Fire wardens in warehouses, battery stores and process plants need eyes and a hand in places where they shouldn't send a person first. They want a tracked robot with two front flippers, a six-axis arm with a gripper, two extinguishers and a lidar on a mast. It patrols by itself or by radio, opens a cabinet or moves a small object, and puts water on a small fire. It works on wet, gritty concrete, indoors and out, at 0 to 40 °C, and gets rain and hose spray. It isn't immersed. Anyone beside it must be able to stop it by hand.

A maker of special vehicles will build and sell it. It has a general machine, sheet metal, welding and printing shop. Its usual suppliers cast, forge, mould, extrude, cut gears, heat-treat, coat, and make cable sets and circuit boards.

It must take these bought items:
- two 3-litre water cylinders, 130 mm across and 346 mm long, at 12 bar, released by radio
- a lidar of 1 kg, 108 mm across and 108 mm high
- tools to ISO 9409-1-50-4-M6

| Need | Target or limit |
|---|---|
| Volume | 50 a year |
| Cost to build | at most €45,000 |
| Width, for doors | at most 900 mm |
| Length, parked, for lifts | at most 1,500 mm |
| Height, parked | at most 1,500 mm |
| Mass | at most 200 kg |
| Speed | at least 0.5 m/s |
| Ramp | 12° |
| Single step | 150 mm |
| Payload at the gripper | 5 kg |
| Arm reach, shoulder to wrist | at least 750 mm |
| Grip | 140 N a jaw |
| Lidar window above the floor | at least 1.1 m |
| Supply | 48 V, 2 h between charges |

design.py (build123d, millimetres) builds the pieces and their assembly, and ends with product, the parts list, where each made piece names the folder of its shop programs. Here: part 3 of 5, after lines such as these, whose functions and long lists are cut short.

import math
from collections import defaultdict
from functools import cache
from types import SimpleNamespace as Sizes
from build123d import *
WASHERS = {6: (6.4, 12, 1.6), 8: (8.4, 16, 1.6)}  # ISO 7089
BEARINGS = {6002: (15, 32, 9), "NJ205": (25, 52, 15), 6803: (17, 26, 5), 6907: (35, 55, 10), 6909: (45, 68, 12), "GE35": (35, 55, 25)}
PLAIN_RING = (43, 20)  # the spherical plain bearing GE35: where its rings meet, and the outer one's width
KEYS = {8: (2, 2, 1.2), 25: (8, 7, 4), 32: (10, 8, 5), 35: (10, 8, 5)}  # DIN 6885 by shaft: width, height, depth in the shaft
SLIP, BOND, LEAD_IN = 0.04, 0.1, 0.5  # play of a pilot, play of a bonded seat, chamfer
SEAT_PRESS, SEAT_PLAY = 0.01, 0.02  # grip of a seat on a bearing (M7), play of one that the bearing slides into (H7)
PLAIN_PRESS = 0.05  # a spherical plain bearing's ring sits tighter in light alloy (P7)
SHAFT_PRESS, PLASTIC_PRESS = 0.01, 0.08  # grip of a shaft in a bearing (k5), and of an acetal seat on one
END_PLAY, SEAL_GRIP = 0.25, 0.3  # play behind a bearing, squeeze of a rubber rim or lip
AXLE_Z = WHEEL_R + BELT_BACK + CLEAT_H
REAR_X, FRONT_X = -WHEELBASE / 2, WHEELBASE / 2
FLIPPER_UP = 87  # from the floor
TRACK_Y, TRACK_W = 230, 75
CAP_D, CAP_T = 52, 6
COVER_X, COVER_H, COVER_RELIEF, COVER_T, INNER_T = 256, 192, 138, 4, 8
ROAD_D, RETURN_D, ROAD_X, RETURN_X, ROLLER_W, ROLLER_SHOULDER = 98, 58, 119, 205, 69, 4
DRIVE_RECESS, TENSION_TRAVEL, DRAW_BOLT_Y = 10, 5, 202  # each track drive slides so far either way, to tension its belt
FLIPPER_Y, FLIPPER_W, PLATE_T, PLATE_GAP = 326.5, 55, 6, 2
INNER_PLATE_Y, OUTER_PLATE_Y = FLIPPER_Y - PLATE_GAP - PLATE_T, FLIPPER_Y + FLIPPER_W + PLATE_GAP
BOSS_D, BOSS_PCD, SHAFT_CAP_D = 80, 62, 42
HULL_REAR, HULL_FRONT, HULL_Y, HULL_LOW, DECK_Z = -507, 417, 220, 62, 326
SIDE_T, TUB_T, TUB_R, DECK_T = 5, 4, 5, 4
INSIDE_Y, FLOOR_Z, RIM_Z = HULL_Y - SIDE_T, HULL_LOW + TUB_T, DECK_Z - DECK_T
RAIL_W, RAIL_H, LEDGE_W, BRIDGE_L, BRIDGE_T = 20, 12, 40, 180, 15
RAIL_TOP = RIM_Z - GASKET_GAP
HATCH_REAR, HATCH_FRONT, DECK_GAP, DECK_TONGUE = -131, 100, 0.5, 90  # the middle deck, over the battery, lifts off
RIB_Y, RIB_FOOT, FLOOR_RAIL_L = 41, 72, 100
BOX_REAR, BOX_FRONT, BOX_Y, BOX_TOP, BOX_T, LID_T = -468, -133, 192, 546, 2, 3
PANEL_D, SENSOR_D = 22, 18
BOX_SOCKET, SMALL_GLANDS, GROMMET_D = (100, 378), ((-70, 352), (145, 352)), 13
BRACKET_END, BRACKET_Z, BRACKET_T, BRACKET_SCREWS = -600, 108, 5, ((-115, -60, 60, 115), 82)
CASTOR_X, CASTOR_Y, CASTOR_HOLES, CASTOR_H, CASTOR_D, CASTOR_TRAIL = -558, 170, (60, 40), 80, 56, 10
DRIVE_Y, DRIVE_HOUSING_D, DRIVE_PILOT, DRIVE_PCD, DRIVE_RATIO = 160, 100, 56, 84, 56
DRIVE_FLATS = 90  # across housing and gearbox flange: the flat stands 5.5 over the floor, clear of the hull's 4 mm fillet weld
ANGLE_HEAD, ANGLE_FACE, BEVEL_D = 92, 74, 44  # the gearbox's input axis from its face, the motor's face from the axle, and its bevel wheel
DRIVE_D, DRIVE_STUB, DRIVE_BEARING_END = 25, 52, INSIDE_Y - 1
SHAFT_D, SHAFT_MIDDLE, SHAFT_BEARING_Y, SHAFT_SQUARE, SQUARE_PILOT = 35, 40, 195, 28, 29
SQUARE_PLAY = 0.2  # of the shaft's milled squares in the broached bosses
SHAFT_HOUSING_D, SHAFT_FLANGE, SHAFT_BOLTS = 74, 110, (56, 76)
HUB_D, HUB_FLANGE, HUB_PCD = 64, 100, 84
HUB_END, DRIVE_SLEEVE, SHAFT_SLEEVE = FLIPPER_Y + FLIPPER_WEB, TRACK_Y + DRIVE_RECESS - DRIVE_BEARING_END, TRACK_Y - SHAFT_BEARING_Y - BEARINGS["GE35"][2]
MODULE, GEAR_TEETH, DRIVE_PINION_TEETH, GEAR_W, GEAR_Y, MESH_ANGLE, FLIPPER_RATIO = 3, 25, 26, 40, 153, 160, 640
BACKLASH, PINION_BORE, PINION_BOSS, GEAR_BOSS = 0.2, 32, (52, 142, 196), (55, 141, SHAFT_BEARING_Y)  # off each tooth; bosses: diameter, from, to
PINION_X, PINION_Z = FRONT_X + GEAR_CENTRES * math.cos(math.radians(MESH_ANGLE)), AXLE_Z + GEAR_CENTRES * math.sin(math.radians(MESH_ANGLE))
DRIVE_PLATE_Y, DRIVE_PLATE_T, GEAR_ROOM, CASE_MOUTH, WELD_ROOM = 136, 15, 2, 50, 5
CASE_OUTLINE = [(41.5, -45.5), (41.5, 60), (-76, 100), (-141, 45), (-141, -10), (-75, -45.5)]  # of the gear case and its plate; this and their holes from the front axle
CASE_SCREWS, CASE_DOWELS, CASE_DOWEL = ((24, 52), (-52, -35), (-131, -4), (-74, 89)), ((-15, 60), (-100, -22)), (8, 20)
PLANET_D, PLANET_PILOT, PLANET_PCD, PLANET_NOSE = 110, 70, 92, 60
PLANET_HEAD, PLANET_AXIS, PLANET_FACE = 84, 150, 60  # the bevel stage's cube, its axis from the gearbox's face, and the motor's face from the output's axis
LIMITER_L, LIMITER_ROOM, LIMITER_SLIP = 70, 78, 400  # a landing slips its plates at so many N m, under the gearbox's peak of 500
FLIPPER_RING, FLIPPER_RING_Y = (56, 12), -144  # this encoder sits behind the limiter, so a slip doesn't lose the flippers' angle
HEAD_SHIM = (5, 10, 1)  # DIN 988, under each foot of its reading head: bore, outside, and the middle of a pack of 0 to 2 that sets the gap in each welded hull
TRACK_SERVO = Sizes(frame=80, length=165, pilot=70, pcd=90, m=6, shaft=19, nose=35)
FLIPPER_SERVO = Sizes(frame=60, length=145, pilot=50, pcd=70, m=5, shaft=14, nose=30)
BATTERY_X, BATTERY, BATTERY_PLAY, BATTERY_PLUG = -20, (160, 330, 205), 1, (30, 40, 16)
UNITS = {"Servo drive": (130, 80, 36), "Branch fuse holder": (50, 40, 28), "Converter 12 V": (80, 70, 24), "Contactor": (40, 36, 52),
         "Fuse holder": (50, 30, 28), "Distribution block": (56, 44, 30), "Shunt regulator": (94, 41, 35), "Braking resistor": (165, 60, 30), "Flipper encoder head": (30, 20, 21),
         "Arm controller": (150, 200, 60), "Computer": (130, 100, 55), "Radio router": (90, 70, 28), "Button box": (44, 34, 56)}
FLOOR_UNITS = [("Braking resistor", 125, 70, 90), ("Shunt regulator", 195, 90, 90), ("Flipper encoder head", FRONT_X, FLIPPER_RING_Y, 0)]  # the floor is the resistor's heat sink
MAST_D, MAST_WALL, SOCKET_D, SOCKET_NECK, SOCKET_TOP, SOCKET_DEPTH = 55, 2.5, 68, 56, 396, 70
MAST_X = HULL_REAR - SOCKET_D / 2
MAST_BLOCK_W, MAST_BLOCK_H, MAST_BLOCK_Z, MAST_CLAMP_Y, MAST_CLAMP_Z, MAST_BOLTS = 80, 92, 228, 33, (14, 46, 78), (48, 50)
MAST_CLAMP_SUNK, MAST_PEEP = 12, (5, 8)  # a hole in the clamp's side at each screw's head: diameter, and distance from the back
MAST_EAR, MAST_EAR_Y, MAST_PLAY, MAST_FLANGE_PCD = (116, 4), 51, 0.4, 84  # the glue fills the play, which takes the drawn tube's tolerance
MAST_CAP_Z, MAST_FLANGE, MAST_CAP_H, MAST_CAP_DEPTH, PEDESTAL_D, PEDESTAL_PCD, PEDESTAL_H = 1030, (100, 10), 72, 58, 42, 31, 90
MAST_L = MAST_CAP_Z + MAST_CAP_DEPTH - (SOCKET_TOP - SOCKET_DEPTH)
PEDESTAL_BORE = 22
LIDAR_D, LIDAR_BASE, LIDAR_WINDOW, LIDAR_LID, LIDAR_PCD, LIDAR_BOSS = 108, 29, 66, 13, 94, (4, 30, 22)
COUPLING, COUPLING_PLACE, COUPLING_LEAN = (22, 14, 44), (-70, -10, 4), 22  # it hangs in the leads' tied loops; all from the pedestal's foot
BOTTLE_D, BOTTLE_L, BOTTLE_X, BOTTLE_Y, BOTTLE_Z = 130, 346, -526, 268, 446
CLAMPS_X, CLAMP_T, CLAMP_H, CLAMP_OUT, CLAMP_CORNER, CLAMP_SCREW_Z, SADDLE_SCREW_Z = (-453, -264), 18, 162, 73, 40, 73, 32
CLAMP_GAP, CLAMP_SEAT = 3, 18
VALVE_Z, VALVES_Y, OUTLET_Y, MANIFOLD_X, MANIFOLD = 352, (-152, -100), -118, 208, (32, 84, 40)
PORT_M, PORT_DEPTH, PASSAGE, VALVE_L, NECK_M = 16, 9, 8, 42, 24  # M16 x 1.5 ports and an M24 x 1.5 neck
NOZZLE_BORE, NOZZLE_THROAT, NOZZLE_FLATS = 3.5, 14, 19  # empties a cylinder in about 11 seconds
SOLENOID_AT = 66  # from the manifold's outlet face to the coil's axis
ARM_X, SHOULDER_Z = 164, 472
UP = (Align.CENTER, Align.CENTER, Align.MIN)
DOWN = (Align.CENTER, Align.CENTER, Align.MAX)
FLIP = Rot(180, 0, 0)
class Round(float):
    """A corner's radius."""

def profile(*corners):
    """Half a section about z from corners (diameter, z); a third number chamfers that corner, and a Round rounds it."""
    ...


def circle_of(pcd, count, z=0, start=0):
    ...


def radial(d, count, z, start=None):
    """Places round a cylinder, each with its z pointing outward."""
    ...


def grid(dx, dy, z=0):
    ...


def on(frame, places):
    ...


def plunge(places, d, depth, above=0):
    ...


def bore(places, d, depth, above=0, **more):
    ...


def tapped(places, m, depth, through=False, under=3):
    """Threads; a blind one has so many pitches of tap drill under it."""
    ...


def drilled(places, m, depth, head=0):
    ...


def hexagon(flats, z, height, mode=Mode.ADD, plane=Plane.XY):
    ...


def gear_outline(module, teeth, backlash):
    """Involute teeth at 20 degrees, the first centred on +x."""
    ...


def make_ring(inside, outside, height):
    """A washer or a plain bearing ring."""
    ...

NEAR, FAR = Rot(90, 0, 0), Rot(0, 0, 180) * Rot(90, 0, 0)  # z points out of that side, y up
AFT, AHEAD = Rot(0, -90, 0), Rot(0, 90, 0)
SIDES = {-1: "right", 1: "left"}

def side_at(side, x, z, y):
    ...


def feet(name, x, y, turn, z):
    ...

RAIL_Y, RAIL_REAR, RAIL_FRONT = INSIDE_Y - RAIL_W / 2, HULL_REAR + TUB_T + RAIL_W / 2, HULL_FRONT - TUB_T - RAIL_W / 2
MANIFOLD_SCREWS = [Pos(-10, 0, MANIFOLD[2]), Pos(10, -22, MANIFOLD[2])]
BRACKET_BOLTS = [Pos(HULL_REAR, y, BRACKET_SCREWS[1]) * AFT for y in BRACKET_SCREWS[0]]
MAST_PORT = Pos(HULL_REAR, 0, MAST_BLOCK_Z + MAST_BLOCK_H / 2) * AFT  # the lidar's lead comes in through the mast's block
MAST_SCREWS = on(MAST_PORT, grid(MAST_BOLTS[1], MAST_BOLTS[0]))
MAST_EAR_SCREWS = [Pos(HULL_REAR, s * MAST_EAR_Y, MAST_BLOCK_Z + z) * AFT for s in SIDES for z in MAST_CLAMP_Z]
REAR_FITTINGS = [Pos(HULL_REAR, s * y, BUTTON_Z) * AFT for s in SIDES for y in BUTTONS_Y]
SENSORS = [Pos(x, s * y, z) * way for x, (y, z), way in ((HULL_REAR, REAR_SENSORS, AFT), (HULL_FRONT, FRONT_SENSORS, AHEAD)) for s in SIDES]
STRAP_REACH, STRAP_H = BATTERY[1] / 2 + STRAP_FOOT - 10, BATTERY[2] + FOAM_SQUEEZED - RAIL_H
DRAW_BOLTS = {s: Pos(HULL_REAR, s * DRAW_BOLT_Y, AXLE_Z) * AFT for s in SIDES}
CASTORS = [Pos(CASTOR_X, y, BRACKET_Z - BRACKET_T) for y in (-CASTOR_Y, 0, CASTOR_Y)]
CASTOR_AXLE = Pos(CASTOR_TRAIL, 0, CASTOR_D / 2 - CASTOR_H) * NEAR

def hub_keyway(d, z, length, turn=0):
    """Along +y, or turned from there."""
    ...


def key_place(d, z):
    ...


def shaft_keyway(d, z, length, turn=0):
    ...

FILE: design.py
def make_flipper_bush():
    with BuildPart() as bush:  # its flange lies between the plate and the flipper wheel
        revolve(profile((HUB_FLANGE + 0.3, 0), (HUB_FLANGE + 8, 0, LEAD_IN), (HUB_FLANGE + 8, PLATE_T), (HUB_FLANGE + 16, PLATE_T), (HUB_FLANGE + 16, PLATE_T + PLATE_GAP - 0.2),
                        (HUB_FLANGE + 0.3, PLATE_T + PLATE_GAP - 0.2)), Axis.Z)
    return bush.part


# ================================================================ chassis drives
DRIVE_BEARINGS, STUB_Y = (DRIVE_Y + 4, DRIVE_BEARING_END - BEARINGS["NJ205"][2]), DRIVE_Y + 3
DRIVE_KEYS = ((DRIVE_D, STUB_Y - DRIVE_STUB / 2, 50), (DRIVE_D, TRACK_Y + 39, 50))  # shaft, middle, length; 115 MPa on their flanks at the peak torque
GEAR_KEY, GEAR_KEY_TURNS = (SHAFT_D, sum(GEAR_BOSS[1:]) / 2, 50), (0, 180)  # two keys: 130 MPa at the peak
PINION_END = PINION_BOSS[2] + BEARINGS[6909][2]
PINION_SEAT = (PINION_BOSS[1] - DRIVE_PLATE_Y, PINION_END - DRIVE_PLATE_Y - 2)  # from the limiter's face
PINION_KEY, LIMITER_KEY = (PINION_BORE, sum(PINION_SEAT) / 2, 56), (PINION_BORE, (PINION_SEAT[0] + PLANET_NOSE) / 2, 50)
SQUARE_Y, SHAFT_END = HUB_END - 0.5, OUTER_PLATE_Y - 0.5


def drive_flats(z, length):
    with Locations(*circle_of(DRIVE_FLATS, 2, z, 90)):
        Box(10, DRIVE_HOUSING_D, length, align=(Align.MIN, Align.CENTER, Align.MIN), mode=Mode.SUBTRACT)

def make_drive_housing():
    """Both roller bearings slide in, flange to flange, and lie between its shoulder and the gearbox's pilot; the room round them is packed with grease.
    With the robot balanced on a step's edge the belt puts 14 kN on the outer one, of the 27 that it bears at rest."""
    seat, shoulder, end = BEARINGS["NJ205"][1] + SEAT_PLAY, DRIVE_BEARING_END + END_PLAY, HULL_Y + 6
    with BuildPart() as housing:
        revolve(profile((seat, DRIVE_Y, LEAD_IN), (DRIVE_HOUSING_D, DRIVE_Y, 1), (DRIVE_HOUSING_D, INSIDE_Y, 1), (DRIVE_PILOT, INSIDE_Y), (DRIVE_PILOT, end, 1), (47, end, LEAD_IN), (47, shoulder), (seat, shoulder)), Axis.Z)
        drive_flats(DRIVE_Y, INSIDE_Y - DRIVE_Y)
        drilled(circle_of(DRIVE_PCD, 4, INSIDE_Y, 45), 8, INSIDE_Y - DRIVE_Y)
        tapped([Pos(-DRIVE_HOUSING_D / 2, 0, DRAW_BOLT_Y) * AFT], 6, 19, under=2)  # the drill's point stays clear of the outer bearing's seat
    return housing.part


def make_drive_shaft():
    inner, outer, end = DRIVE_BEARINGS[0] + BEARINGS["NJ205"][2], DRIVE_BEARINGS[1], TRACK_Y + TRACK_W - CAP_T - 0.5
    seat, slip = DRIVE_D + SHAFT_PRESS, DRIVE_D - SLIP
    with BuildPart() as shaft:
        revolve(profile((0, STUB_Y - DRIVE_STUB), (slip, STUB_Y - DRIVE_STUB, LEAD_IN), (slip, STUB_Y), (seat, STUB_Y), (seat, inner), (31, inner), (31, outer), (seat, outer),
                        (seat, DRIVE_BEARING_END + 1), (slip, DRIVE_BEARING_END + 1), (slip, end, 1), (0, end)), Axis.Z)
        for key in DRIVE_KEYS:
            shaft_keyway(*key)
        tapped([Pos(0, 0, end)], 8, 18)
    return shaft.part


def make_sleeve(d, length):
    """Spaces a bearing from a wheel or from the next bearing; at the hull the lip seal runs on it."""
    with BuildPart() as sleeve:
        revolve(profile((d + SLIP, 0, 0.3), (d + 7, 0, 0.3), (d + 7, length, 1), (d + SLIP, length, 0.3)), Axis.Z)
    return sleeve.part


def make_cross_shaft():
    """Either square alone bears the peak torque, at about 100 MPa."""
    end = SHAFT_END
    with BuildPart() as shaft:
        revolve(profile((0, -end), (SHAFT_D, -end, 1), (SHAFT_D, -SHAFT_BEARING_Y), (SHAFT_MIDDLE, -SHAFT_BEARING_Y),
                        (SHAFT_MIDDLE, GEAR_BOSS[1]), (SHAFT_D, GEAR_BOSS[1]), (SHAFT_D, end, 1), (0, end)), Axis.Z)
        with BuildSketch(Plane.XY.offset(SQUARE_Y), Plane.XY.offset(-end)):
            Circle(SHAFT_D)
            Rectangle(SHAFT_SQUARE - SQUARE_PLAY, SHAFT_SQUARE - SQUARE_PLAY, mode=Mode.SUBTRACT)
        extrude(amount=end - SQUARE_Y, mode=Mode.SUBTRACT)
        for turn in GEAR_KEY_TURNS:
            shaft_keyway(*GEAR_KEY, turn)
        tapped([Pos(0, 0, end), Pos(0, 0, -end) * FLIP], 8, 18)
    return shaft.part


def make_shaft_housing():
    (_, d, width), pilot, end = BEARINGS["GE35"], SHAFT_HOUSING_D - SLIP, HULL_Y + INNER_T
    seat, start, shoulder = d - PLAIN_PRESS, SHAFT_BEARING_Y + 1, SHAFT_BEARING_Y + (width + PLAIN_RING[1]) / 2 + END_PLAY
    with BuildPart() as housing:
        revolve(profile((seat, start, LEAD_IN), (pilot, start, 1), (pilot, HULL_Y), (SHAFT_FLANGE, HULL_Y), (SHAFT_FLANGE, end, LEAD_IN), (55, end, LEAD_IN), (55, HULL_Y + 1), (50, HULL_Y + 1),
                        (50, shoulder), (seat, shoulder)), Axis.Z)
        drilled(grid(*SHAFT_BOLTS, end), 8, INNER_T)
    return housing.part


def make_hollow_hub():
    seat, width = BEARINGS[6907][1] - SEAT_PRESS, BEARINGS[6907][2]
    d, flange = HUB_D - SLIP, TRACK_Y + TRACK_W
    with BuildPart() as hub:
        revolve(profile((seat, TRACK_Y, LEAD_IN), (d, TRACK_Y, LEAD_IN), (d, flange), (HUB_FLANGE, flange, LEAD_IN), (HUB_FLANGE, FLIPPER_Y, LEAD_IN), (d, FLIPPER_Y), (d, HUB_END, LEAD_IN),
                        (seat, HUB_END, LEAD_IN), (seat, HUB_END - width - END_PLAY), (seat - 5, HUB_END - width - END_PLAY), (seat - 5, TRACK_Y + width), (seat, TRACK_Y + width)), Axis.Z)
        tapped(circle_of(HUB_PCD, 12, FLIPPER_Y), 6, FLIPPER_Y - flange, through=True)
    return hub.part


def make_flipper_boss():
    with BuildPart() as boss:
        revolve(profile((SQUARE_PILOT, HUB_END, LEAD_IN), (46, HUB_END), (46, HUB_END + 1), (56, HUB_END + 1), (56, HUB_END + 9), (BOSS_D, HUB_END + 9, 1), (BOSS_D, OUTER_PLATE_Y, LEAD_IN),
                        (SQUARE_PILOT, OUTER_PLATE_Y)), Axis.Z)
        with Locations((0, 0, HUB_END)):
            Box(SHAFT_SQUARE, SHAFT_SQUARE, OUTER_PLATE_Y - HUB_END, align=UP, mode=Mode.SUBTRACT)
        tapped(circle_of(BOSS_PCD, 6, OUTER_PLATE_Y, 30), 8, OUTER_PLATE_Y - HUB_END - 9, through=True)
    return boss.part


# With the flippers as drawn a tooth of the gear points at the pinion; angles are seen from the left side.
SHAFT_TURN, MESH_TURN = 90 - FLIPPER_UP, 180 - MESH_ANGLE
GEAR_PHASE = (MESH_TURN - SHAFT_TURN) % (360 / GEAR_TEETH)


def make_gear(teeth, phase, boss, shaft, play, key_turns=(0,), journal=()):
    """Its teeth stand on z = 0; the boss is long enough for the keys to bear the flippers' peak torque."""
    d, start, end = boss[0], boss[1] - GEAR_Y, boss[2] - GEAR_Y
    corners = [(0, start), (d, start, LEAD_IN), (d, end, LEAD_IN), *journal]
    top = corners[-1][1]
    with BuildPart() as gear:
        extrude(Rot(0, 0, phase) * gear_outline(MODULE, teeth, BACKLASH), amount=GEAR_W)
        revolve(profile(*corners, (0, top)), Axis.Z)
        Hole((shaft + play) / 2)
        for turn in key_turns:
            hub_keyway(shaft, start, top - start, turn)
    return gear.part


def make_shaft_gear():
    return make_gear(GEAR_TEETH, GEAR_PHASE, GEAR_BOSS, SHAFT_D, SEAT_PLAY, GEAR_KEY_TURNS)


def make_drive_pinion():
    seat = BEARINGS[6909][0] + SHAFT_PRESS
    return make_gear(DRIVE_PINION_TEETH, 0, PINION_BOSS, PINION_BORE, 0, journal=[(seat, PINION_BOSS[2] - GEAR_Y), (seat, PINION_END - GEAR_Y, LEAD_IN)])


CASE_Y, CASE_FLOOR, PINION_AT = DRIVE_PLATE_Y + DRIVE_PLATE_T, GEAR_Y + GEAR_W + GEAR_ROOM, (PINION_X - FRONT_X, PINION_Z - AXLE_Z)


def in_case(places, y, way=NEAR):
    return [Pos(FRONT_X + x, y, AXLE_Z + z) * way for x, z in places]


def case_outline(y):
    with BuildSketch(Plane.XZ.offset(-y), mode=Mode.PRIVATE) as outline:
        with Locations((FRONT_X, AXLE_Z)):
            Polygon(*CASE_OUTLINE, align=None)
        fillet(outline.vertices(), 4)
    return outline.sketch


def case_mouth(y, depth):
    with BuildSketch(Plane.XZ.offset(-y), mode=Mode.PRIVATE) as mouth:
        with Locations((FRONT_X + CASE_MOUTH / 2, AXLE_Z)):
            SlotCenterToCenter(CASE_MOUTH, CASE_MOUTH)
    extrude(mouth.sketch, amount=-depth, mode=Mode.SUBTRACT)


def make_gear_case():
    """The shaft's housing and the pinion's outer bearing sit in bores of one set-up, so the tooth force stays within the case; the housing's bolts take the torque into the wall.
    It is packed with grease; the hull's front wall closes its mouth."""
    seat, front = BEARINGS[6909][1] - SEAT_PRESS, FRONT_X + CASE_OUTLINE[0][0]
    with BuildPart() as case:
        extrude(case_outline(CASE_Y), amount=CASE_Y - INSIDE_Y)
        for at, teeth in (((0, 0), GEAR_TEETH), (PINION_AT, DRIVE_PINION_TEETH)):
            plunge(in_case([at], CASE_Y), MODULE * (teeth + 2) + 2 * GEAR_ROOM, CASE_FLOOR - CASE_Y)
        plunge(in_case([(0, 0)], CASE_Y), SHAFT_HOUSING_D, INSIDE_Y - CASE_Y)
        plunge(in_case([PINION_AT], CASE_Y), seat, PINION_END - CASE_Y)
        plunge(in_case([PINION_AT], CASE_Y), seat - 8, INSIDE_Y - CASE_Y)
        case_mouth(CASE_Y, CASE_FLOOR - CASE_Y)
        case_mouth(INSIDE_Y - WELD_ROOM, WELD_ROOM)
        with Locations((front, INSIDE_Y, AXLE_Z)):  # clears the hull's weld
            Box(2 * WELD_ROOM, 2 * WELD_ROOM, 2 * SHAFT_FLANGE, mode=Mode.SUBTRACT)
        tapped(in_case(CASE_SCREWS, CASE_Y), 8, 18)
        bore(in_case(CASE_DOWELS, CASE_Y), CASE_DOWEL[0], CASE_DOWEL[1] / 2 + 1, ream=True)
        tapped(on(side_at(1, FRONT_X, AXLE_Z, INSIDE_Y), grid(*SHAFT_BOLTS)), 8, 15)
    return case.part


def make_drive_plate():
    """The gear case's lid; two dowels bring the torque limiter in line with the pinion's outer bearing."""
    pinion, = in_case([PINION_AT], CASE_Y, FAR)
    with BuildPart() as plate:
        extrude(case_outline(DRIVE_PLATE_Y), amount=-DRIVE_PLATE_T)
        bore([pinion], PLANET_PILOT, DRIVE_PLATE_T)
        bore(in_case([(0, 0)], CASE_Y, FAR), GEAR_BOSS[0] + 1.5, DRIVE_PLATE_T)
        drilled(on(pinion * Rot(0, 0, MESH_TURN), circle_of(PLANET_PCD, 4, 0, 45)), 8, DRIVE_PLATE_T, head=8)
        drilled(in_case(CASE_SCREWS, CASE_Y, FAR), 8, DRIVE_PLATE_T)
        bore(in_case(CASE_DOWELS, CASE_Y, FAR), CASE_DOWEL[0] + SEAT_PLAY, DRIVE_PLATE_T, ream=True)
    return plate.part


def servo_holes(servo, z=0):
    return circle_of(servo.pcd, 4, z, 45)


def make_servo_case(servo):
    """The flange's face is z = 0; behind it lie the windings, the brake and the encoder."""
    with BuildPart() as case:
        with Locations((0, 0, -servo.length + 24)):
            Box(servo.frame, servo.frame, servo.length - 32, align=UP)
        chamfer(case.edges().filter_by(Axis.Z), servo.frame / 4 + 4)
        Box(servo.frame, servo.frame, 8, align=DOWN)
        revolve(profile((0, -servo.length), (servo.frame - 14, -servo.length, 3), (servo.frame - 14, -8), (servo.pilot - SLIP, -8), (servo.pilot - SLIP, 3), (0, 3)), Axis.Z)
        with Locations((0, servo.frame / 2, 45 - servo.length)):  # its sockets
            Box(20, 16, 34)
        bore([Pos(0, 0, 3)], servo.shaft + 0.1, 60)
        drilled(servo_holes(servo), servo.m, 8)
    return case.part


def make_servo_shaft(servo):
    with BuildPart() as shaft:
        revolve(profile((0, -56.9), (servo.shaft, -56.9), (servo.shaft, servo.nose, LEAD_IN), (0, servo.nose)), Axis.Z)
        with Locations((servo.shaft / 2 - 0.5, 0, 8)):
            Box(2, 12, servo.nose, align=(Align.MIN, Align.CENTER, Align.MIN), mode=Mode.SUBTRACT)
    return shaft.part


def hub_screw(servo):
    return radial(servo.shaft + 9, 1, 20, 0)


def make_input_hub(servo, length):
    """A gearbox's hub and bevel pinion, in the motor's frame."""
    with BuildPart() as hub:
        revolve(profile((servo.shaft, 5), (servo.shaft + 10, 5), (servo.shaft + 10, length), (0, length), (0, servo.nose + 1), (servo.shaft, servo.nose + 1)), Axis.Z)
        bore(hub_screw(servo), 5, 6, above=1)
    return hub.part


TRACK_MOTOR_AT = Pos(ANGLE_FACE, 0, -ANGLE_HEAD) * Rot(0, -90, 0)
FLIPPER_MOTOR_AT, OUTPUT_SCREW = Pos(PLANET_FACE, 0, -PLANET_AXIS) * Rot(0, -90, 180), radial(DRIVE_D - SLIP + 10, 1, -12, 0)
TRACK_INPUT_L, FLIPPER_INPUT_L = ANGLE_FACE - 16.2, PLANET_FACE - 20.7


def motor_seat(place, servo, length):
    bore(on(place, hub_screw(servo)), 8, 2, above=50)
    bore([place * FLIP], servo.pilot, 4)
    bore([place * FLIP], servo.shaft + 10.1, length + 0.6)
    bore([p * FLIP for p in on(place, servo_holes(servo))], servo.m, 12)


def make_angle_gearbox():
    with BuildPart() as case:
        revolve(profile((0, -65), (90, -65), (90, -24), (DRIVE_HOUSING_D, -24), (DRIVE_HOUSING_D, 0), (52 - SLIP, 0), (52 - SLIP, 4), (45, 4), (45, 0), (0, 0)), Axis.Z)
        drive_flats(-24, 24)
        with Locations((0, 0, -ANGLE_HEAD)):
            Box(84, 84, 80)
        with Locations(TRACK_MOTOR_AT):
            Cylinder(36, 40, align=UP)
            Box(TRACK_SERVO.frame, TRACK_SERVO.frame, 14, align=UP)
        bore([Pos()], 31.1, ANGLE_HEAD + 20.1)
        bore([Pos()], 38.1, 56.1)
        bore([Pos(0, 0, -ANGLE_HEAD - 14.4)], BEVEL_D + 1, 5.7)
        bore(OUTPUT_SCREW, 8, 2, above=40)
        motor_seat(TRACK_MOTOR_AT, TRACK_SERVO, TRACK_INPUT_L)
        bore(circle_of(DRIVE_PCD, 4, 0, 45), 8, 18)
    return case.part


def make_angle_output():
    face, floor = STUB_Y - DRIVE_Y, STUB_Y - DRIVE_Y - DRIVE_STUB - 1
    with BuildPart() as output:
        revolve(profile((0, -ANGLE_HEAD - 20), (BEVEL_D, -ANGLE_HEAD - 20), (BEVEL_D, -ANGLE_HEAD - 15), (31, -ANGLE_HEAD - 15), (31, -56), (38, -56), (38, face), (DRIVE_D, face, LEAD_IN),
                        (DRIVE_D, floor), (0, floor)), Axis.Z)
        hub_keyway(DRIVE_D, floor, face - floor)
        bore(OUTPUT_SCREW, 5, 6, above=2)
    return output.part


def make_planet_gearbox():
    back = PLANET_HEAD / 2 - PLANET_AXIS
    with BuildPart() as case:
        revolve(profile((0, back), (PLANET_D, back, 2), (PLANET_D, 0, 1), (PLANET_PILOT - SLIP, 0), (PLANET_PILOT - SLIP, 5, LEAD_IN), (0, 5)), Axis.Z)
        with Locations((0, 0, -PLANET_AXIS)):
            Box(PLANET_HEAD, PLANET_HEAD, PLANET_HEAD)
        with Locations(FLIPPER_MOTOR_AT):
            Box(FLIPPER_SERVO.frame, FLIPPER_SERVO.frame, PLANET_FACE - PLANET_HEAD / 2, align=UP)
        bore([Pos(0, 0, 5)], 40.1, PLANET_AXIS + 25.1)
        bore([Pos(0, 0, -PLANET_AXIS - 14.4)], BEVEL_D + 11, 5.7)
        motor_seat(FLIPPER_MOTOR_AT, FLIPPER_SERVO, FLIPPER_INPUT_L)
        bore(circle_of(PLANET_PCD, 4, 0, 45), 8, 18)
    return case.part


def make_planet_output():
    start, shoulder, d = -PLANET_AXIS - 20, PINION_SEAT[0], PINION_BORE - SLIP
    with BuildPart() as output:
        revolve(profile((0, start), (BEVEL_D + 10, start), (BEVEL_D + 10, start + 5), (40, start + 5), (40, shoulder), (d, shoulder), (d, PLANET_NOSE, LEAD_IN), (0, PLANET_NOSE)), Axis.Z)
        shaft_keyway(*LIMITER_KEY)
    return output.part


def make_limiter_case():
    """Its output face is z = 0. It has the gearbox's flange on both ends, and the gearbox's bolts pass through it."""
    mouth = PINION_SEAT[0] - LIMITER_L
    with BuildPart() as case:
        revolve(profile((PLANET_PILOT, -LIMITER_L, LEAD_IN), (PLANET_D, -LIMITER_L, 1), (PLANET_D, 0, 1), (PLANET_PILOT - SLIP, 0), (PLANET_PILOT - SLIP, 5, LEAD_IN), (40.1, 5), (40.1, -5),
                        (LIMITER_ROOM + 1, -5), (LIMITER_ROOM + 1, mouth + 4), (50.1, mouth + 4), (50.1, mouth), (PLANET_PILOT, mouth)), Axis.Z)
        drilled(circle_of(PLANET_PCD, 4, 0, 45), 8, LIMITER_L)
    return case.part


def make_limiter_shaft():
    """The hollow input, the pack of plates with its disc springs and the output shaft are drawn as one."""
    (shoulder, end), d = PINION_SEAT, PINION_BORE - SLIP
    mouth, floor = shoulder - LIMITER_L, PLANET_NOSE + 1 - LIMITER_L
    with BuildPart() as shaft:
        revolve(profile((0, floor), (PINION_BORE, floor), (PINION_BORE, mouth, LEAD_IN), (50, mouth), (50, mouth + 4.1), (LIMITER_ROOM, mouth + 4.1), (LIMITER_ROOM, -5.1), (40, -5.1), (40, shoulder),
                        (d, shoulder), (d, end, LEAD_IN), (0, end)), Axis.Z)
        hub_keyway(PINION_BORE, mouth, floor - mouth)
        shaft_keyway(*PINION_KEY)
        bore([Pos(0, 0, end)], 8, 18)
    return shaft.part


FLIPPER_RING_SCREW = radial(SHAFT_MIDDLE + 12, 1, 0, 0)


def make_flipper_encoder_ring():
    d, width = FLIPPER_RING
    with BuildPart() as ring:
        revolve(profile((SHAFT_MIDDLE + SLIP, -width / 2, LEAD_IN), (d, -width / 2), (d, width / 2), (SHAFT_MIDDLE + SLIP, width / 2, LEAD_IN)), Axis.Z)
        bore(FLIPPER_RING_SCREW, 4, 7, above=3)
    return ring.part


# ================================================================ mast
CLAMP_SCREWS = [Pos(0, s * MAST_CLAMP_Y, z) * AFT for s in SIDES for z in MAST_CLAMP_Z]


def make_mast_block():
    with BuildPart() as block:
        with Locations((0.5, 0, 0)):
            Box(SOCKET_D / 2 - 0.5, MAST_BLOCK_W, MAST_BLOCK_H, align=(Align.MIN, Align.CENTER, Align.MIN))
        with Locations((SOCKET_D / 2, 0, 0)):
            Box(MAST_EAR[1], MAST_EAR[0], MAST_BLOCK_H, align=(Align.MAX, Align.CENTER, Align.MIN))
        Hole(SOCKET_NECK / 2)
        drilled([Pos(-MAST_X - MAST_EAR[1], 0, -MAST_BLOCK_Z) * p for p in MAST_EAR_SCREWS], 4, MAST_EAR[1])
        tapped(on(Pos(0.5, 0, 0), CLAMP_SCREWS), 5, 12)
        tapped([Pos(-MAST_X, 0, -MAST_BLOCK_Z) * p * FLIP for p in MAST_SCREWS], 6, 10)
        bore([Pos(SOCKET_D / 2, 0, MAST_BLOCK_H / 2) * AHEAD], GROMMET_D + 1, 8)
    return block.part


def make_mast_clamp():
    with BuildPart() as clamp:
        with Locations((-0.5, 0, 0)):
            Box(SOCKET_D / 2 - 0.5, MAST_BLOCK_W, MAST_BLOCK_H, align=(Align.MAX, Align.CENTER, Align.MIN))
        Hole(SOCKET_NECK / 2)
        drilled(on(Pos(-SOCKET_D / 2, 0, 0), CLAMP_SCREWS), 5, SOCKET_D / 2, head=MAST_CLAMP_SUNK)
        bore([side_at(s, MAST_PEEP[1] - SOCKET_D / 2, z, MAST_BLOCK_W / 2) for s in SIDES for z in MAST_CLAMP_Z], MAST_PEEP[0], 4)
    return clamp.part


def make_mast_socket():
    top = SOCKET_TOP - MAST_BLOCK_Z
    with BuildPart() as holder:
        revolve(profile((46, 0), (SOCKET_NECK, 0, 1), (SOCKET_NECK, MAST_BLOCK_H), (SOCKET_D - 1, MAST_BLOCK_H), (SOCKET_D - 1, top, 1), (MAST_D + MAST_PLAY, top, LEAD_IN), (MAST_D + MAST_PLAY, top - SOCKET_DEPTH), (46, top - SOCKET_DEPTH)), Axis.Z)
        bore([Pos(SOCKET_NECK / 2, 0, MAST_BLOCK_H / 2) * AHEAD], GROMMET_D + 1, 8)
    return holder.part


def make_mast_tube():
    return make_ring(MAST_D - 2 * MAST_WALL, MAST_D, MAST_L)


def make_mast_cap():
    flange, thick = MAST_FLANGE
    with BuildPart() as cap:
        revolve(profile((MAST_D + MAST_PLAY, 0, LEAD_IN), (flange, 0, Round(2)), (flange, thick, Round(2)), (SOCKET_D, thick, Round(2)), (SOCKET_D, MAST_CAP_H - 13, Round(3)),
                        (PEDESTAL_D, MAST_CAP_H - 3, Round(5)), (PEDESTAL_D, MAST_CAP_H), (PEDESTAL_BORE, MAST_CAP_H), (PEDESTAL_BORE, MAST_CAP_DEPTH), (MAST_D + MAST_PLAY, MAST_CAP_DEPTH)), Axis.Z)
        drilled(circle_of(PEDESTAL_PCD, 4, MAST_CAP_H, 45), 4, MAST_CAP_H - MAST_CAP_DEPTH)
        tapped(circle_of(MAST_FLANGE_PCD, 4, thick), 4, thick, through=True)
    return cap.part


PEDESTAL_PORT, LIDAR_LEAD = Pos(-PEDESTAL_D / 2, 0, 12) * AFT, (-38, -12)


def make_pedestal():
    with BuildPart() as pedestal:
        revolve(profile((PEDESTAL_BORE, 0), (PEDESTAL_D, 0), (PEDESTAL_D, PEDESTAL_H - 7, Round(12)), (LIDAR_D, PEDESTAL_H - 7, 1), (LIDAR_D, PEDESTAL_H), (PEDESTAL_BORE, PEDESTAL_H)), Axis.Z)
        tapped([p * FLIP for p in circle_of(PEDESTAL_PCD, 4, 0, 45)], 4, 12)
        drilled(circle_of(LIDAR_PCD, 3, PEDESTAL_H), 4, 7)
        bore([Pos(*LIDAR_LEAD, PEDESTAL_H)], 12, 7)
        bore([PEDESTAL_PORT], GROMMET_D, 14)
    return pedestal.part


def make_grommet():
    with BuildPart() as grommet:
        revolve(profile((8.2, -7), (GROMMET_D + SEAL_GRIP, -7, LEAD_IN), (GROMMET_D + SEAL_GRIP, 0), (GROMMET_D + 2, 0), (GROMMET_D + 2, 1.5, LEAD_IN), (8.2, 1.5)), Axis.Z)
    return grommet.part


def make_lidar_base():
    ribs = [corner for z in (7, 13, 19) for corner in ((LIDAR_D, z), (LIDAR_D - 2, z), (LIDAR_D - 2, z + 1.5), (LIDAR_D, z + 1.5))]
    with BuildPart() as base:
        revolve(profile((0, 0), (LIDAR_D, 0, 1), *ribs, (LIDAR_D, LIDAR_BASE, 1), (0, LIDAR_BASE)), Axis.Z)
        with BuildSketch(Plane.XY.offset(2)):  # the boss over its lead's way out
            with Locations((-LIDAR_D / 2, 0)):
                RectangleRounded(2 * LIDAR_BOSS[0], LIDAR_BOSS[1], 3)
        extrude(amount=LIDAR_BOSS[2])
        bore([p * FLIP for p in circle_of(LIDAR_PCD, 3)], 4, 8)
    return base.part


def make_lidar_window():
    with BuildPart() as window:
        with Locations((0, 0, LIDAR_BASE)):
            Cylinder(LIDAR_D / 2 - 1.5, LIDAR_WINDOW, align=UP)
    return window.part


def make_lidar_lid():
    with BuildPart() as lid:
        with Locations((0, 0, LIDAR_BASE + LIDAR_WINDOW)):
            Cylinder(LIDAR_D / 2, LIDAR_LID, align=UP)
        fillet(lid.edges().sort_by(Axis.Z)[-1], 3)
    return lid.part


def make_lidar_gland():
    with BuildPart() as gland:
        with Locations(LIDAR_LEAD):
            Cylinder(5.5, 14, align=DOWN)
        chamfer(gland.edges().sort_by(Axis.Z)[0], 1.5)
    return gland.part


def make_loop_sleeve(d, length):
    """A plug or a tie round the mast's lead."""
    with BuildPart() as sleeve:
        revolve(profile((8.2, 0), (d, 0, 2), (d, length, 2), (8.2, length)), Axis.Z)
    return sleeve.part


def make_lidar_coupling():
    with BuildPart() as coupling:
        Box(*COUPLING, align=UP)
        fillet(coupling.edges(), 2)
    return coupling.part


# ================================================================ extinguishers
def make_bottle():
    r, shoulder = BOTTLE_D / 2, BOTTLE_L - 44
    with BuildPart() as bottle:
        with BuildSketch(Plane.XZ) as half:
            with BuildLine():
                Polyline((0, 3), (r - 24, 3), (r - 20, 0), (r - 12, 0))
                RadiusArc((r - 12, 0), (r, 12), -12)
                Polyline((r, 12), (r, 30), (r - 1.2, 33), (r, 36), (r, shoulder - 10), (r - 1.2, shoulder - 7), (r, shoulder - 4), (r, shoulder))
                TangentArc((r, shoulder), (r - 24, BOTTLE_L - 8), tangent=(0, 1))
                RadiusArc((r - 24, BOTTLE_L - 8), (19, BOTTLE_L), -90)
                Polyline((19, BOTTLE_L), (19, BOTTLE_L + 14), (NECK_M / 2, BOTTLE_L + 14), (NECK_M / 2, BOTTLE_L), (0, BOTTLE_L), (0, 3))
            make_face()
        revolve(axis=Axis.Z)
    return bottle.part


OUTLET_L = 28


def make_bottle_outlet():
    with BuildPart() as outlet:
        hexagon(34, 0, 11)
        Cylinder(12, OUTLET_L, align=UP)
        Cylinder(NECK_M / 2, 12, align=DOWN)
        Cylinder(PORT_M / 2, OUTLET_L + PORT_DEPTH, align=UP)
        Hole(PASSAGE / 2)
    return outlet.part


UNION_L = 50


def make_hose_union():
    """Nut and crimped ferrule; the hose leaves at +z."""
    with BuildPart() as union:
        hexagon(27, 0, 20)
        revolve(profile((0, 0), (18, 0), (18, 25), (23, 25, 1), (23, 30), (21, 33), (21, UNION_L - 4), (23, UNION_L - 2), (23, UNION_L), (0, UNION_L)), Axis.Z)
        Hole(PASSAGE / 2)
        bore([FLIP], PORT_M, PORT_DEPTH + 2)
    return union.part


def clamp_screws(x):
    return [Pos(x, s * CLAMP_SCREW_Z, CLAMP_T / 2) * AHEAD for s in SIDES]


def clamp_half(side, out, corner=0):
    top = CLAMP_H / 2
    corners = dict.fromkeys([(CLAMP_GAP / 2, -top), (out - corner, -top), (out, corner - top), (out, top - corner), (out - corner, top), (CLAMP_GAP / 2, top)])
    with BuildSketch(mode=Mode.PRIVATE) as half:
        Polygon(*[(side * x, side * y) for x, y in corners], align=None)
        Circle(BOTTLE_D / 2, mode=Mode.SUBTRACT)
    return half.sketch


def make_saddle():
    """The bottle's axis is z; +x points away from the box."""
    back = BOTTLE_Y - BOX_Y
    with BuildPart() as saddle:
        extrude(clamp_half(-1, back), amount=CLAMP_T)
        tapped(clamp_screws(-CLAMP_GAP / 2), 6, 14)
        tapped([Pos(-back, s * SADDLE_SCREW_Z, CLAMP_T / 2) * AFT for s in SIDES], 6, 12)
    return saddle.part


def make_bottle_clamp():
    with BuildPart() as clamp:
        extrude(clamp_half(1, CLAMP_OUT, CLAMP_CORNER), amount=CLAMP_T)
        drilled(clamp_screws(CLAMP_OUT), 6, CLAMP_OUT, head=CLAMP_OUT - CLAMP_SEAT)
    return clamp.part


PORT_Z = VALVE_Z - DECK_Z
INLETS = [Pos(-MANIFOLD[0] / 2, y - sum(VALVES_Y) / 2, PORT_Z) * AFT for y in VALVES_Y]
OUTLET = Pos(MANIFOLD[0] / 2, OUTLET_Y - sum(VALVES_Y) / 2, PORT_Z) * AHEAD
PLUG_PORT = Pos(0, -MANIFOLD[1] / 2, PORT_Z) * NEAR


def make_manifold():
    with BuildPart() as block:
        Box(*MANIFOLD, align=UP)
        tapped(INLETS + [OUTLET], PORT_M, PORT_DEPTH + 2)
        bore([PLUG_PORT], 6.8, MANIFOLD[1] - 12, tap=8, thread=9)  # joins the three ports
        plunge([PLUG_PORT], 8, 9)
        drilled(MANIFOLD_SCREWS, 4, MANIFOLD[2])
    return block.part


def make_screw_plug():
    with BuildPart() as plug:
        revolve(profile((0, -6), (8, -6, LEAD_IN), (8, 0), (20, 0), (20, 5, 1), (0, 5)), Axis.Z)
        hexagon(6, 1, 5, Mode.SUBTRACT)
    return plug.part


STEM_AT = Pos(0, 0, VALVE_L / 2) * AHEAD


def make_ball_valve():
    with BuildPart() as valve:
        revolve(profile((0, -PORT_DEPTH), (PORT_M, -PORT_DEPTH), (PORT_M, 0), (22, 0), (22, 9), (26, 13), (26, VALVE_L - 13), (22, VALVE_L - 9), (22, VALVE_L), (PORT_M, VALVE_L),
                        (PORT_M, VALVE_L + PORT_DEPTH), (0, VALVE_L + PORT_DEPTH)), Axis.Z)
        hexagon(22, 0, 8)
        with Locations(STEM_AT):
            Cylinder(9, 17, align=UP)
        Hole(PASSAGE / 2)
        bore([STEM_AT * Pos(0, 0, 17)], 12.1, 24.1)
    return valve.part


def make_valve_handle():
    """Plug, stem and handle; it lies along the pipe when open."""
    with BuildPart() as handle:
        with Locations((0, 0, -7)):
            Cylinder(6, 25, align=UP)
        with BuildSketch(Plane.XZ):
            Polygon((-34, 29), (-8, 24), (-8, 18), (8, 18), (8, 36), (-34, 36), align=None)
        extrude(amount=5, both=True)
        fillet(handle.edges().group_by(Axis.Z)[-1], 2)
        Cylinder(PASSAGE / 2, 14, rotation=(0, 90, 0), mode=Mode.SUBTRACT)
    return handle.part


SOLENOID_L = SOLENOID_AT + 28
COIL_AT, COIL_LEAD, COIL_PEG = Pos(0, -22, SOLENOID_AT) * NEAR, Pos(0, -65, 43) * NEAR, Pos(0, 16, 0)


def make_solenoid_body():
    with BuildPart() as body:
        revolve(profile((0, -PORT_DEPTH), (PORT_M, -PORT_DEPTH), (PORT_M, 0), (18, 0), (18, SOLENOID_AT - 28), (26, SOLENOID_AT - 28), (26, SOLENOID_L), (0, SOLENOID_L)), Axis.Z)
        hexagon(27, 2, 18)
        hexagon(19, 26, 8)
        with Locations((0, -8, SOLENOID_AT)):
            Box(46, 28, 46)
        with Locations(COIL_AT):
            Cylinder(6, 68, align=UP)
            Cylinder(11, 6, align=UP)
            with Locations(*grid(34, 34)):  # the heads of its cover's screws
                Cylinder(4, 4, align=UP)
            with Locations(COIL_PEG):
                Cylinder(2, 11, align=UP)
        Hole(PASSAGE / 2)
        bore([Pos(0, 0, SOLENOID_L)], PORT_M, PORT_DEPTH + 2)
    return body.part


def make_solenoid_coil():
    with BuildPart() as coil:
        with Locations((0, 0, 6)):
            Box(42, 56, 52, align=UP)
        fillet(coil.edges(), 3)
        with Locations((0, -43, 40)):  # its plug
            Box(30, 32, 30)
        with Locations(COIL_LEAD * Pos(0, 0, -4)):
            Cylinder(8, 8)
        bore([Pos(0, 0, 58)], 12.2, 58)
        bore([COIL_PEG * FLIP], 4.1, 12)
    return coil.part


def make_nozzle():
    with BuildPart() as nozzle:
        revolve(profile((PASSAGE, -PORT_DEPTH), (PORT_M, -PORT_DEPTH, 1), (PORT_M, -3), (13.5, -3), (13.5, 0), (22, 0), (22, 8), (10, 26), (NOZZLE_BORE, 26), (NOZZLE_BORE, NOZZLE_THROAT),
                        (PASSAGE, NOZZLE_THROAT)), Axis.Z)
        with Locations(*circle_of(NOZZLE_FLATS, 2)):
            Box(4, 20, 20, align=(Align.MIN, Align.CENTER, Align.MIN), mode=Mode.SUBTRACT)
    return nozzle.part


# ================================================================ where each copy goes, in the order of assembly
PLACES, BODIES, FASTENERS = defaultdict(list), defaultdict(list), {}
ORDER, JOINS, JOINTS, COUPLES, DRIVES, STOPS, CABLES = [], [], [], [], [], [], []
OUT, IN, HERE = (0, 0, 1), (0, 0, -1), Pos()
HULL = "hull"


def numbers(vector):
    return [round(v, 4) for v in vector]


def point(frame, *at):
    return numbers((frame * Pos(*at)).position)


def heading(frame, way=OUT):
    return numbers((frame * Pos(*way)).position - frame.position)


def named(piece, body, place):
    PLACES[piece].append(place)
    BODIES[body].append(name := f"{piece}-{len(PLACES[piece])}")
    return name


def step(steps, names, frame, way, travel):
    """The way out, in the frame's axes: one direction, a list of moves, or "wound"."""
    if way == "wound":
        steps.append({"put": names, "in_place": way})
    elif isinstance(way, list):
        steps.append({"put": names, "path": [heading(frame, move) for move in way]})
    else:
        steps.append({"put": names, "from": heading(frame, way), "travel": travel})


def put(steps, piece, body, place=HERE, way=OUT, travel=60, **joins):
    name = named(piece, body, place)
    step(steps, [name], place, way, travel)
    JOINS.extend([name, other, kind] for kind, others in joins.items() for other in (others if isinstance(others, list) else [others]))
    return name


def put_each(steps, piece, body, places, way=OUT, travel=60):
    """Copies that come from one direction share a step."""
    batches = defaultdict(list)
    for place in places:
        batches[tuple(heading(place, way))].append(named(piece, body, place))
    steps.extend({"put": names, "from": list(direction), "travel": travel} for direction, names in batches.items())
    return [name for names in batches.values() for name in names]


def put_unit(steps, place, parts, way=OUT, travel=60):
    """The parts of one bought unit: (piece, body), or (piece, body, place)."""
    names = [named(*(*part, place)[:3]) for part in parts]
    step(steps, names, place, way, travel)
    return names


def put_group(steps, name, built, frame, way=OUT, travel=60):
    ORDER.append({"group": name, "steps": built})
    step(steps, ["@" + name], frame, way, travel)


def screws(steps, body, kind, m, length, places, clear=4, then=()):
    """clear: how far the tip is drawn out; then: the moves from there to the open, in the product's axes."""
    standard = {"Cap": "ISO4762", "Black cap": "ISO4762", "Button": "ISO7380", "Sunk": "ISO10642", "Black sunk": "ISO10642", "Set": "ISO4026"}[kind]
    FASTENERS[piece := f"{kind} screw M{m}x{length}"] = {"bought": f"{standard} M{m}x{length}", "finish": "blackened steel" if "Black" in kind else "stainless steel"}
    if then:
        steps.append({"put": [named(piece, body, place) for place in places], "path": [heading(places[0], (0, 0, length + clear)), *map(list, then)]})
    else:
        put_each(steps, piece, body, places, travel=length + clear)


def washered(steps, body, m, length, places, kind="Cap"):
    put_each(steps, f"Washer M{m}", body, places, travel=10)
    screws(steps, body, kind, m, length, [p * Pos(0, 0, WASHERS[m][2]) for p in places])


def bearing(steps, number, place, inner, outer, way=OUT, travel=30):
    """inner, outer: (body, the copy that the ring is pressed on or in, or None where it slides on)."""
    rings = put_unit(steps, place, [(f"Bearing {number} inner ring", inner[0]), (f"Bearing {number} outer ring", outer[0])], way, travel)
    JOINS.extend([ring, seat, "press"] for ring, (_, seat) in zip(rings, (inner, outer)) if seat)


def hinge(name, base, moves, frame, **words):
    JOINTS.append({"name": name, "type": "hinge", "on": base, "moves": moves, "at": point(frame, 0, 0, 0), "axis": heading(frame), **words})

def key(steps, body, frame, d, z, length):
    put(steps, f"Key {KEYS[d][0]}x{length}", body, frame * key_place(d, z), way=(1, 0, 0), travel=12)


def panel_fitting(steps, parts, place, m, wall):
    put_unit(steps, place, [(part, HULL) for part in parts], travel=60)
    put(steps, f"Panel nut M{m}", HULL, place * Pos(0, 0, -wall) * FLIP, travel=45)


def cased_unit(steps, name, x, y, turn, z, screw, moves=()):
    """moves: its way out, where that isn't straight up."""
    put(steps, name, HULL, Pos(x, y, z) * Rot(0, 0, turn), list(moves) or OUT, 250)
    screws(steps, HULL, "Cap", 4, screw, feet(name, x, y, turn, z + 3), UNITS[name][2] + 4 if moves else 4, moves)


def across(x, z, y=0):
    """A frame whose z is +y, so that a positive turn drives forward."""
    return Pos(x, y, z) * Rot(-90, 0, 0)


def fit_hull():
    tub = put(ORDER, "Hull tub", HULL)
    walls = {s: put(ORDER, "Hull side", HULL, Pos(0, -INSIDE_Y if s < 0 else HULL_Y, 0) * NEAR, way=(0, 0, -s), weld=tub) for s in SIDES}  # TIG fillets inside
    for s in SIDES:
        put(ORDER, "Bridge ledge", HULL, Pos(ARM_X, s * (INSIDE_Y - LEDGE_W / 2), RIM_Z - BRIDGE_T) * Rot(0, 0, 90 - 90 * s), weld=walls[s])
        put(ORDER, "Rail ledge", HULL, Pos(HATCH_REAR, s * (INSIDE_Y - LEDGE_W / 2), RAIL_TOP - RAIL_H) * Rot(0, 0, 90 - 90 * s), weld=walls[s])
        put(ORDER, "Side rail", HULL, Pos(0, s * RAIL_Y, RAIL_TOP), weld=walls[s])
        put(ORDER, "Wall rib", HULL, Pos(RAIL_REAR, s * RIB_Y, RIB_FOOT), travel=260, weld=tub)
        for x, y, turn in ((0, STRAP_REACH, 0), (BATTERY[0] / 2 + BATTERY_PLAY + RAIL_W / 2, 0, 90)):
            put(ORDER, "Floor rail", HULL, Pos(BATTERY_X + s * x, s * y, FLOOR_Z + RAIL_H) * Rot(0, 0, turn), travel=260, weld=tub)
    for x in (RAIL_REAR, RAIL_FRONT):
        put(ORDER, "End rail", HULL, Pos(x, 0, RAIL_TOP), weld=tub)  # the rails are welded from below, so that the decks lie flat


def servo(steps, name, sizes, place, rotor, turn):
    parts = put_unit(steps, place, [(f"{name} case", HULL, place * Rot(0, 0, turn)), (f"{name} shaft", rotor)], IN, sizes.nose + 3)
    screws(steps, HULL, "Cap", sizes.m, 16, [p * FLIP for p in on(place, servo_holes(sizes, -8))])
    screws(steps, rotor, "Set", 5, 5, on(place, hub_screw(sizes)), clear=45)
    hinge(rotor, HULL, rotor, place)
    return parts


def rear_axle(s):
    """Its x points ahead on both sides."""
    return side_at(s, REAR_X, AXLE_Z, 0) * Rot(0, 0, 90 + 90 * s)


def track_motor_at(s):
    return rear_axle(s) * Pos(0, 0, DRIVE_Y) * TRACK_MOTOR_AT


def fit_track_drives():
    housings = {}
    for s, side in SIDES.items():
        axle, wheel, built = rear_axle(s), f"{side} track", []
        shaft = put(built, "Drive shaft", wheel, axle)
        for z, way, travel in zip(DRIVE_BEARINGS, (IN, OUT), (80, 110)):
            bearing(built, "NJ205", axle * Pos(0, 0, z), (wheel, shaft), (HULL, None), way, travel)
        key(built, wheel, axle, *DRIVE_KEYS[0])
        housings[s] = put(built, "Drive housing", HULL, axle, travel=150)
        put_group(ORDER, f"{side} drive shaft", built, HERE, [(0, -s * 110, 0), (0, 0, 300)])
    for s, side in SIDES.items():
        axle, wheel, rotor, built = rear_axle(s), f"{side} track", f"{side} track rotor", []
        face = axle * Pos(0, 0, DRIVE_Y)
        _, output, hub = put_unit(built, face, [("Track gearbox case", HULL), ("Track gearbox output", wheel), ("Track gearbox input", rotor, track_motor_at(s))])
        motor = servo(built, "Track servo", TRACK_SERVO, track_motor_at(s), rotor, 90 + 90 * s)
        put_group(ORDER, f"{side} gearmotor", built, HERE, [(0, -s * (DRIVE_STUB + 2), 0), (0, 0, 300)])
        screws(ORDER, wheel, "Set", 5, 5, on(face, OUTPUT_SCREW), clear=55)
        washered(ORDER, HULL, 8, 75, on(axle, circle_of(DRIVE_PCD, 4, HULL_Y, 45)))
        washered(ORDER, HULL, 6, 100, [DRAW_BOLTS[s]])  # draws the belt taut before those four are tightened
        put(ORDER, "Lip seal 32x47", HULL, axle * Pos(0, 0, HULL_Y - 1), travel=90, press=housings[s])
        put(ORDER, "Drive sleeve", wheel, axle * Pos(0, 0, DRIVE_BEARING_END), travel=90)
        hinge(wheel, HULL, wheel, across(REAR_X, AXLE_Z, s * SHAFT_BEARING_Y))
        COUPLES.append({"follows": rotor, "drive": wheel, "ratio": DRIVE_RATIO, "between": [hub, output], "unit": True})
        DRIVES.append({"joint": wheel, "by": motor, "rated": 110, "peak": 200, "speed": 316, "brake": True})  # 0.59 m/s at 2950 rpm


def flipper_at(s):
    return side_at(s, FRONT_X, AXLE_Z, 0) * Rot(0, 0, s * SHAFT_TURN)


LIMITER_AT = side_at(1, PINION_X, PINION_Z, DRIVE_PLATE_Y) * Rot(0, 0, MESH_TURN)
PLANET_AT = LIMITER_AT * Pos(0, 0, -LIMITER_L)


def fit_flipper_drive():
    built, shaft_at = [], flipper_at(1)
    output_at, motor_at, gearmotor = LIMITER_AT * Rot(0, 0, 180 + 180 / DRIVE_PINION_TEETH), PLANET_AT * FLIPPER_MOTOR_AT, []
    input_at = output_at * Pos(0, 0, -LIMITER_L)
    put(built, "Drive plate", HULL)
    put_unit(built, LIMITER_AT, [("Torque limiter case", HULL), ("Torque limiter shaft", "flipper pinion", output_at)], IN, 90)
    _, output, hub = put_unit(gearmotor, PLANET_AT, [("Flipper gearbox case", HULL), ("Flipper gearbox output", "flipper pinion", input_at), ("Flipper gearbox input", "flipper rotor", motor_at)])
    key(gearmotor, "flipper pinion", input_at, *LIMITER_KEY)
    motor = servo(gearmotor, "Flipper servo", FLIPPER_SERVO, motor_at, "flipper rotor", 180)
    put_group(built, "flipper gearmotor", gearmotor, PLANET_AT, IN, 80)
    screws(built, HULL, "Black cap", 8, 90, on(LIMITER_AT, circle_of(PLANET_PCD, 4, DRIVE_PLATE_T - 8, 45)))
    key(built, "flipper pinion", output_at, *PINION_KEY)
    pinion = put(built, "Drive pinion", "flipper pinion", output_at * Pos(0, 0, GEAR_Y - DRIVE_PLATE_Y), travel=80)
    cap_at = output_at * Pos(0, 0, PINION_END - DRIVE_PLATE_Y)
    put(built, "Shaft cap", "flipper pinion", cap_at, travel=20)
    screws(built, "flipper pinion", "Black sunk", 8, 20, [cap_at * Pos(0, 0, PLATE_T)])
    gear = put(built, "Shaft gear", "flippers", shaft_at * Pos(0, 0, GEAR_Y), travel=80)
    dowelled = []
    case = put(dowelled, "Gear case", HULL)
    for place in in_case(CASE_DOWELS, CASE_Y + CASE_DOWEL[1] / 2):
        put(dowelled, "Dowel pin 8x20", HULL, place, travel=20, press=case)
    bearing(dowelled, 6909, LIMITER_AT * Pos(0, 0, PINION_BOSS[2] - DRIVE_PLATE_Y), ("flipper pinion", pinion), (HULL, case), IN, 70)  # its inner ring is pressed on through the case
    put_group(built, "gear case", dowelled, HERE, (0, 1, 0), 80)
    screws(built, HULL, "Black cap", 8, 30, in_case(CASE_SCREWS, DRIVE_PLATE_Y), clear=270)
    put_group(ORDER, "flipper drive", built, HERE, [(-22, -45, 0), (0, 0, 300)])
    *on_floor, head = FLOOR_UNITS
    for unit in on_floor:
        cased_unit(ORDER, *unit, FLOOR_Z, 8)
    past_rail = [(0, 0, 5), (-30, 0, 0), (0, 0, 300)]
    step(ORDER, [named("Shim ring", HULL, place) for place in feet(*head, FLOOR_Z)], HERE, past_rail, 0)  # chosen against a gauge bar through both walls' bores
    cased_unit(ORDER, *head, FLOOR_Z + HEAD_SHIM[2], 8, past_rail)
    built, ring_at = [], shaft_at * Pos(0, 0, FLIPPER_RING_Y)
    put(built, "Cross shaft", "flippers", shaft_at)
    put(built, "Flipper encoder ring", "flippers", ring_at, IN, 260)
    screws(built, "flippers", "Set", 4, 6, on(ring_at, FLIPPER_RING_SCREW))
    for turn in GEAR_KEY_TURNS:
        key(built, "flippers", shaft_at * Rot(0, 0, turn), *GEAR_KEY)
    put_group(ORDER, "cross shaft", built, shaft_at, IN, 640)
    for s, side in SIDES.items():
        axle, built = side_at(s, FRONT_X, AXLE_Z, 0), []
        housing = put(built, "Shaft housing", HULL, axle)
        bearing(built, "GE35", axle * Pos(0, 0, SHAFT_BEARING_Y), ("flippers", None), (HULL, housing), IN)
        put(built, "Lip seal 42x55", HULL, axle * Pos(0, 0, HULL_Y + 1), travel=20, press=housing)
        put_group(ORDER, f"{side} shaft bearing", built, axle, travel=200)
        screws(ORDER, HULL, "Black cap", 8, 25, on(axle, grid(*SHAFT_BOLTS, HULL_Y + INNER_T)))
        if s < 0:  # the other side's go into the gear case
            nuts = [named("Lock nut M8", HULL, p * FLIP) for p in on(axle, grid(*SHAFT_BOLTS, INSIDE_Y))]
            step(ORDER, nuts, HERE, [(0, 45, 0), (0, 0, 120), (-40, 0, 0), (0, 0, 200)], 0)
        put(ORDER, "Shaft sleeve", "flippers", axle * Pos(0, 0, TRACK_Y - SHAFT_SLEEVE), travel=180)
    hinge("flippers", HULL, "flippers", Pos(FRONT_X, 0, AXLE_Z) * NEAR, range=[-30 - FLIPPER_UP, 120 - FLIPPER_UP])
    hinge("flipper pinion", HULL, "flipper pinion", Pos(PINION_X, DRIVE_PLATE_Y, PINION_Z) * NEAR)
    COUPLES.append({"follows": "flipper pinion", "drive": "flippers", "ratio": -GEAR_TEETH / DRIVE_PINION_TEETH, "between": [pinion, gear]})
    COUPLES.append({"follows": "flipper rotor", "drive": "flipper pinion", "ratio": -FLIPPER_RATIO, "between": [hub, output], "unit": True})
    DRIVES.append({"joint": "flippers", "by": motor, "rated": 300, "peak": round(LIMITER_SLIP * GEAR_TEETH / DRIVE_PINION_TEETH), "speed": 29, "brake": True})  # the limiter sets the peak


def fit_tail():
    built = []
    put(built, "Castor bracket", HULL)
    for n, place in enumerate(CASTORS, 1):
        fork, wheel = f"castor fork {n}", f"castor wheel {n}"
        put_unit(built, place, [("Castor plate", HULL), ("Castor fork", fork), ("Castor wheel", wheel, place * CASTOR_AXLE)], IN)
        washered(built, HULL, 6, 20, on(place, grid(*CASTOR_HOLES, BRACKET_T)), "Black cap")
        put_each(built, "Lock nut M6", HULL, [p * FLIP for p in on(place, grid(*CASTOR_HOLES, -2.5))], travel=12)
        hinge(fork, HULL, fork, place * Pos(0, 0, -11))
        hinge(wheel, fork, wheel, place * CASTOR_AXLE)
    put_group(ORDER, "tail", built, AFT)
    screws(ORDER, HULL, "Cap", 6, 20, [p * Pos(0, 0, BRACKET_T) for p in BRACKET_BOLTS])
    put_each(ORDER, "Lock nut M6", HULL, [p * Pos(0, 0, -TUB_T) * FLIP for p in BRACKET_BOLTS], travel=35)
    put(ORDER, "Mast block", HULL, MAST_AT, way=(-1, 0, 0))
    screws(ORDER, HULL, "Cap", 6, 12, [p * Pos(0, 0, -TUB_T) * FLIP for p in MAST_SCREWS], clear=28)
    screws(ORDER, HULL, "Cap", 4, 8, [p * Pos(0, 0, MAST_EAR[1]) for p in MAST_EAR_SCREWS])
    for piece, place in zip(("Push button", "Push button", "Isolator", "Charging socket"), REAR_FITTINGS):
        panel_fitting(ORDER, [piece], place, PANEL_D, TUB_T)
    for place in SENSORS:
        panel_fitting(ORDER, ["Ultrasonic sensor"], place, SENSOR_D, TUB_T)
    put(ORDER, "Grommet", HULL, MAST_PORT * Pos(0, 0, -TUB_T) * FLIP, travel=30, press="Hull tub-1")


def roller(name, piece, base, place, width, turned=None):
    """A roller with its two bearings, and the spacer that follows it; place is the axle's foot."""
    built, start = [], place * Pos(0, 0, ROLLER_SHOULDER)
    shell = put(built, piece, name, turned or start)
    bearing(built, 6002, start, (base, None), (name, shell), IN, 20)
    bearing(built, 6002, start * Pos(0, 0, width - BEARINGS[6002][2]), (base, None), (name, shell), OUT, 20)
    put_group(ORDER, name, built, place, travel=100)
    put(ORDER, "Roller spacer", base, start * Pos(0, 0, width), travel=30)
    x, y, z = point(start, 0, 0, width / 2)
    hinge(name, base, name, across(x, z, y))
    return shell
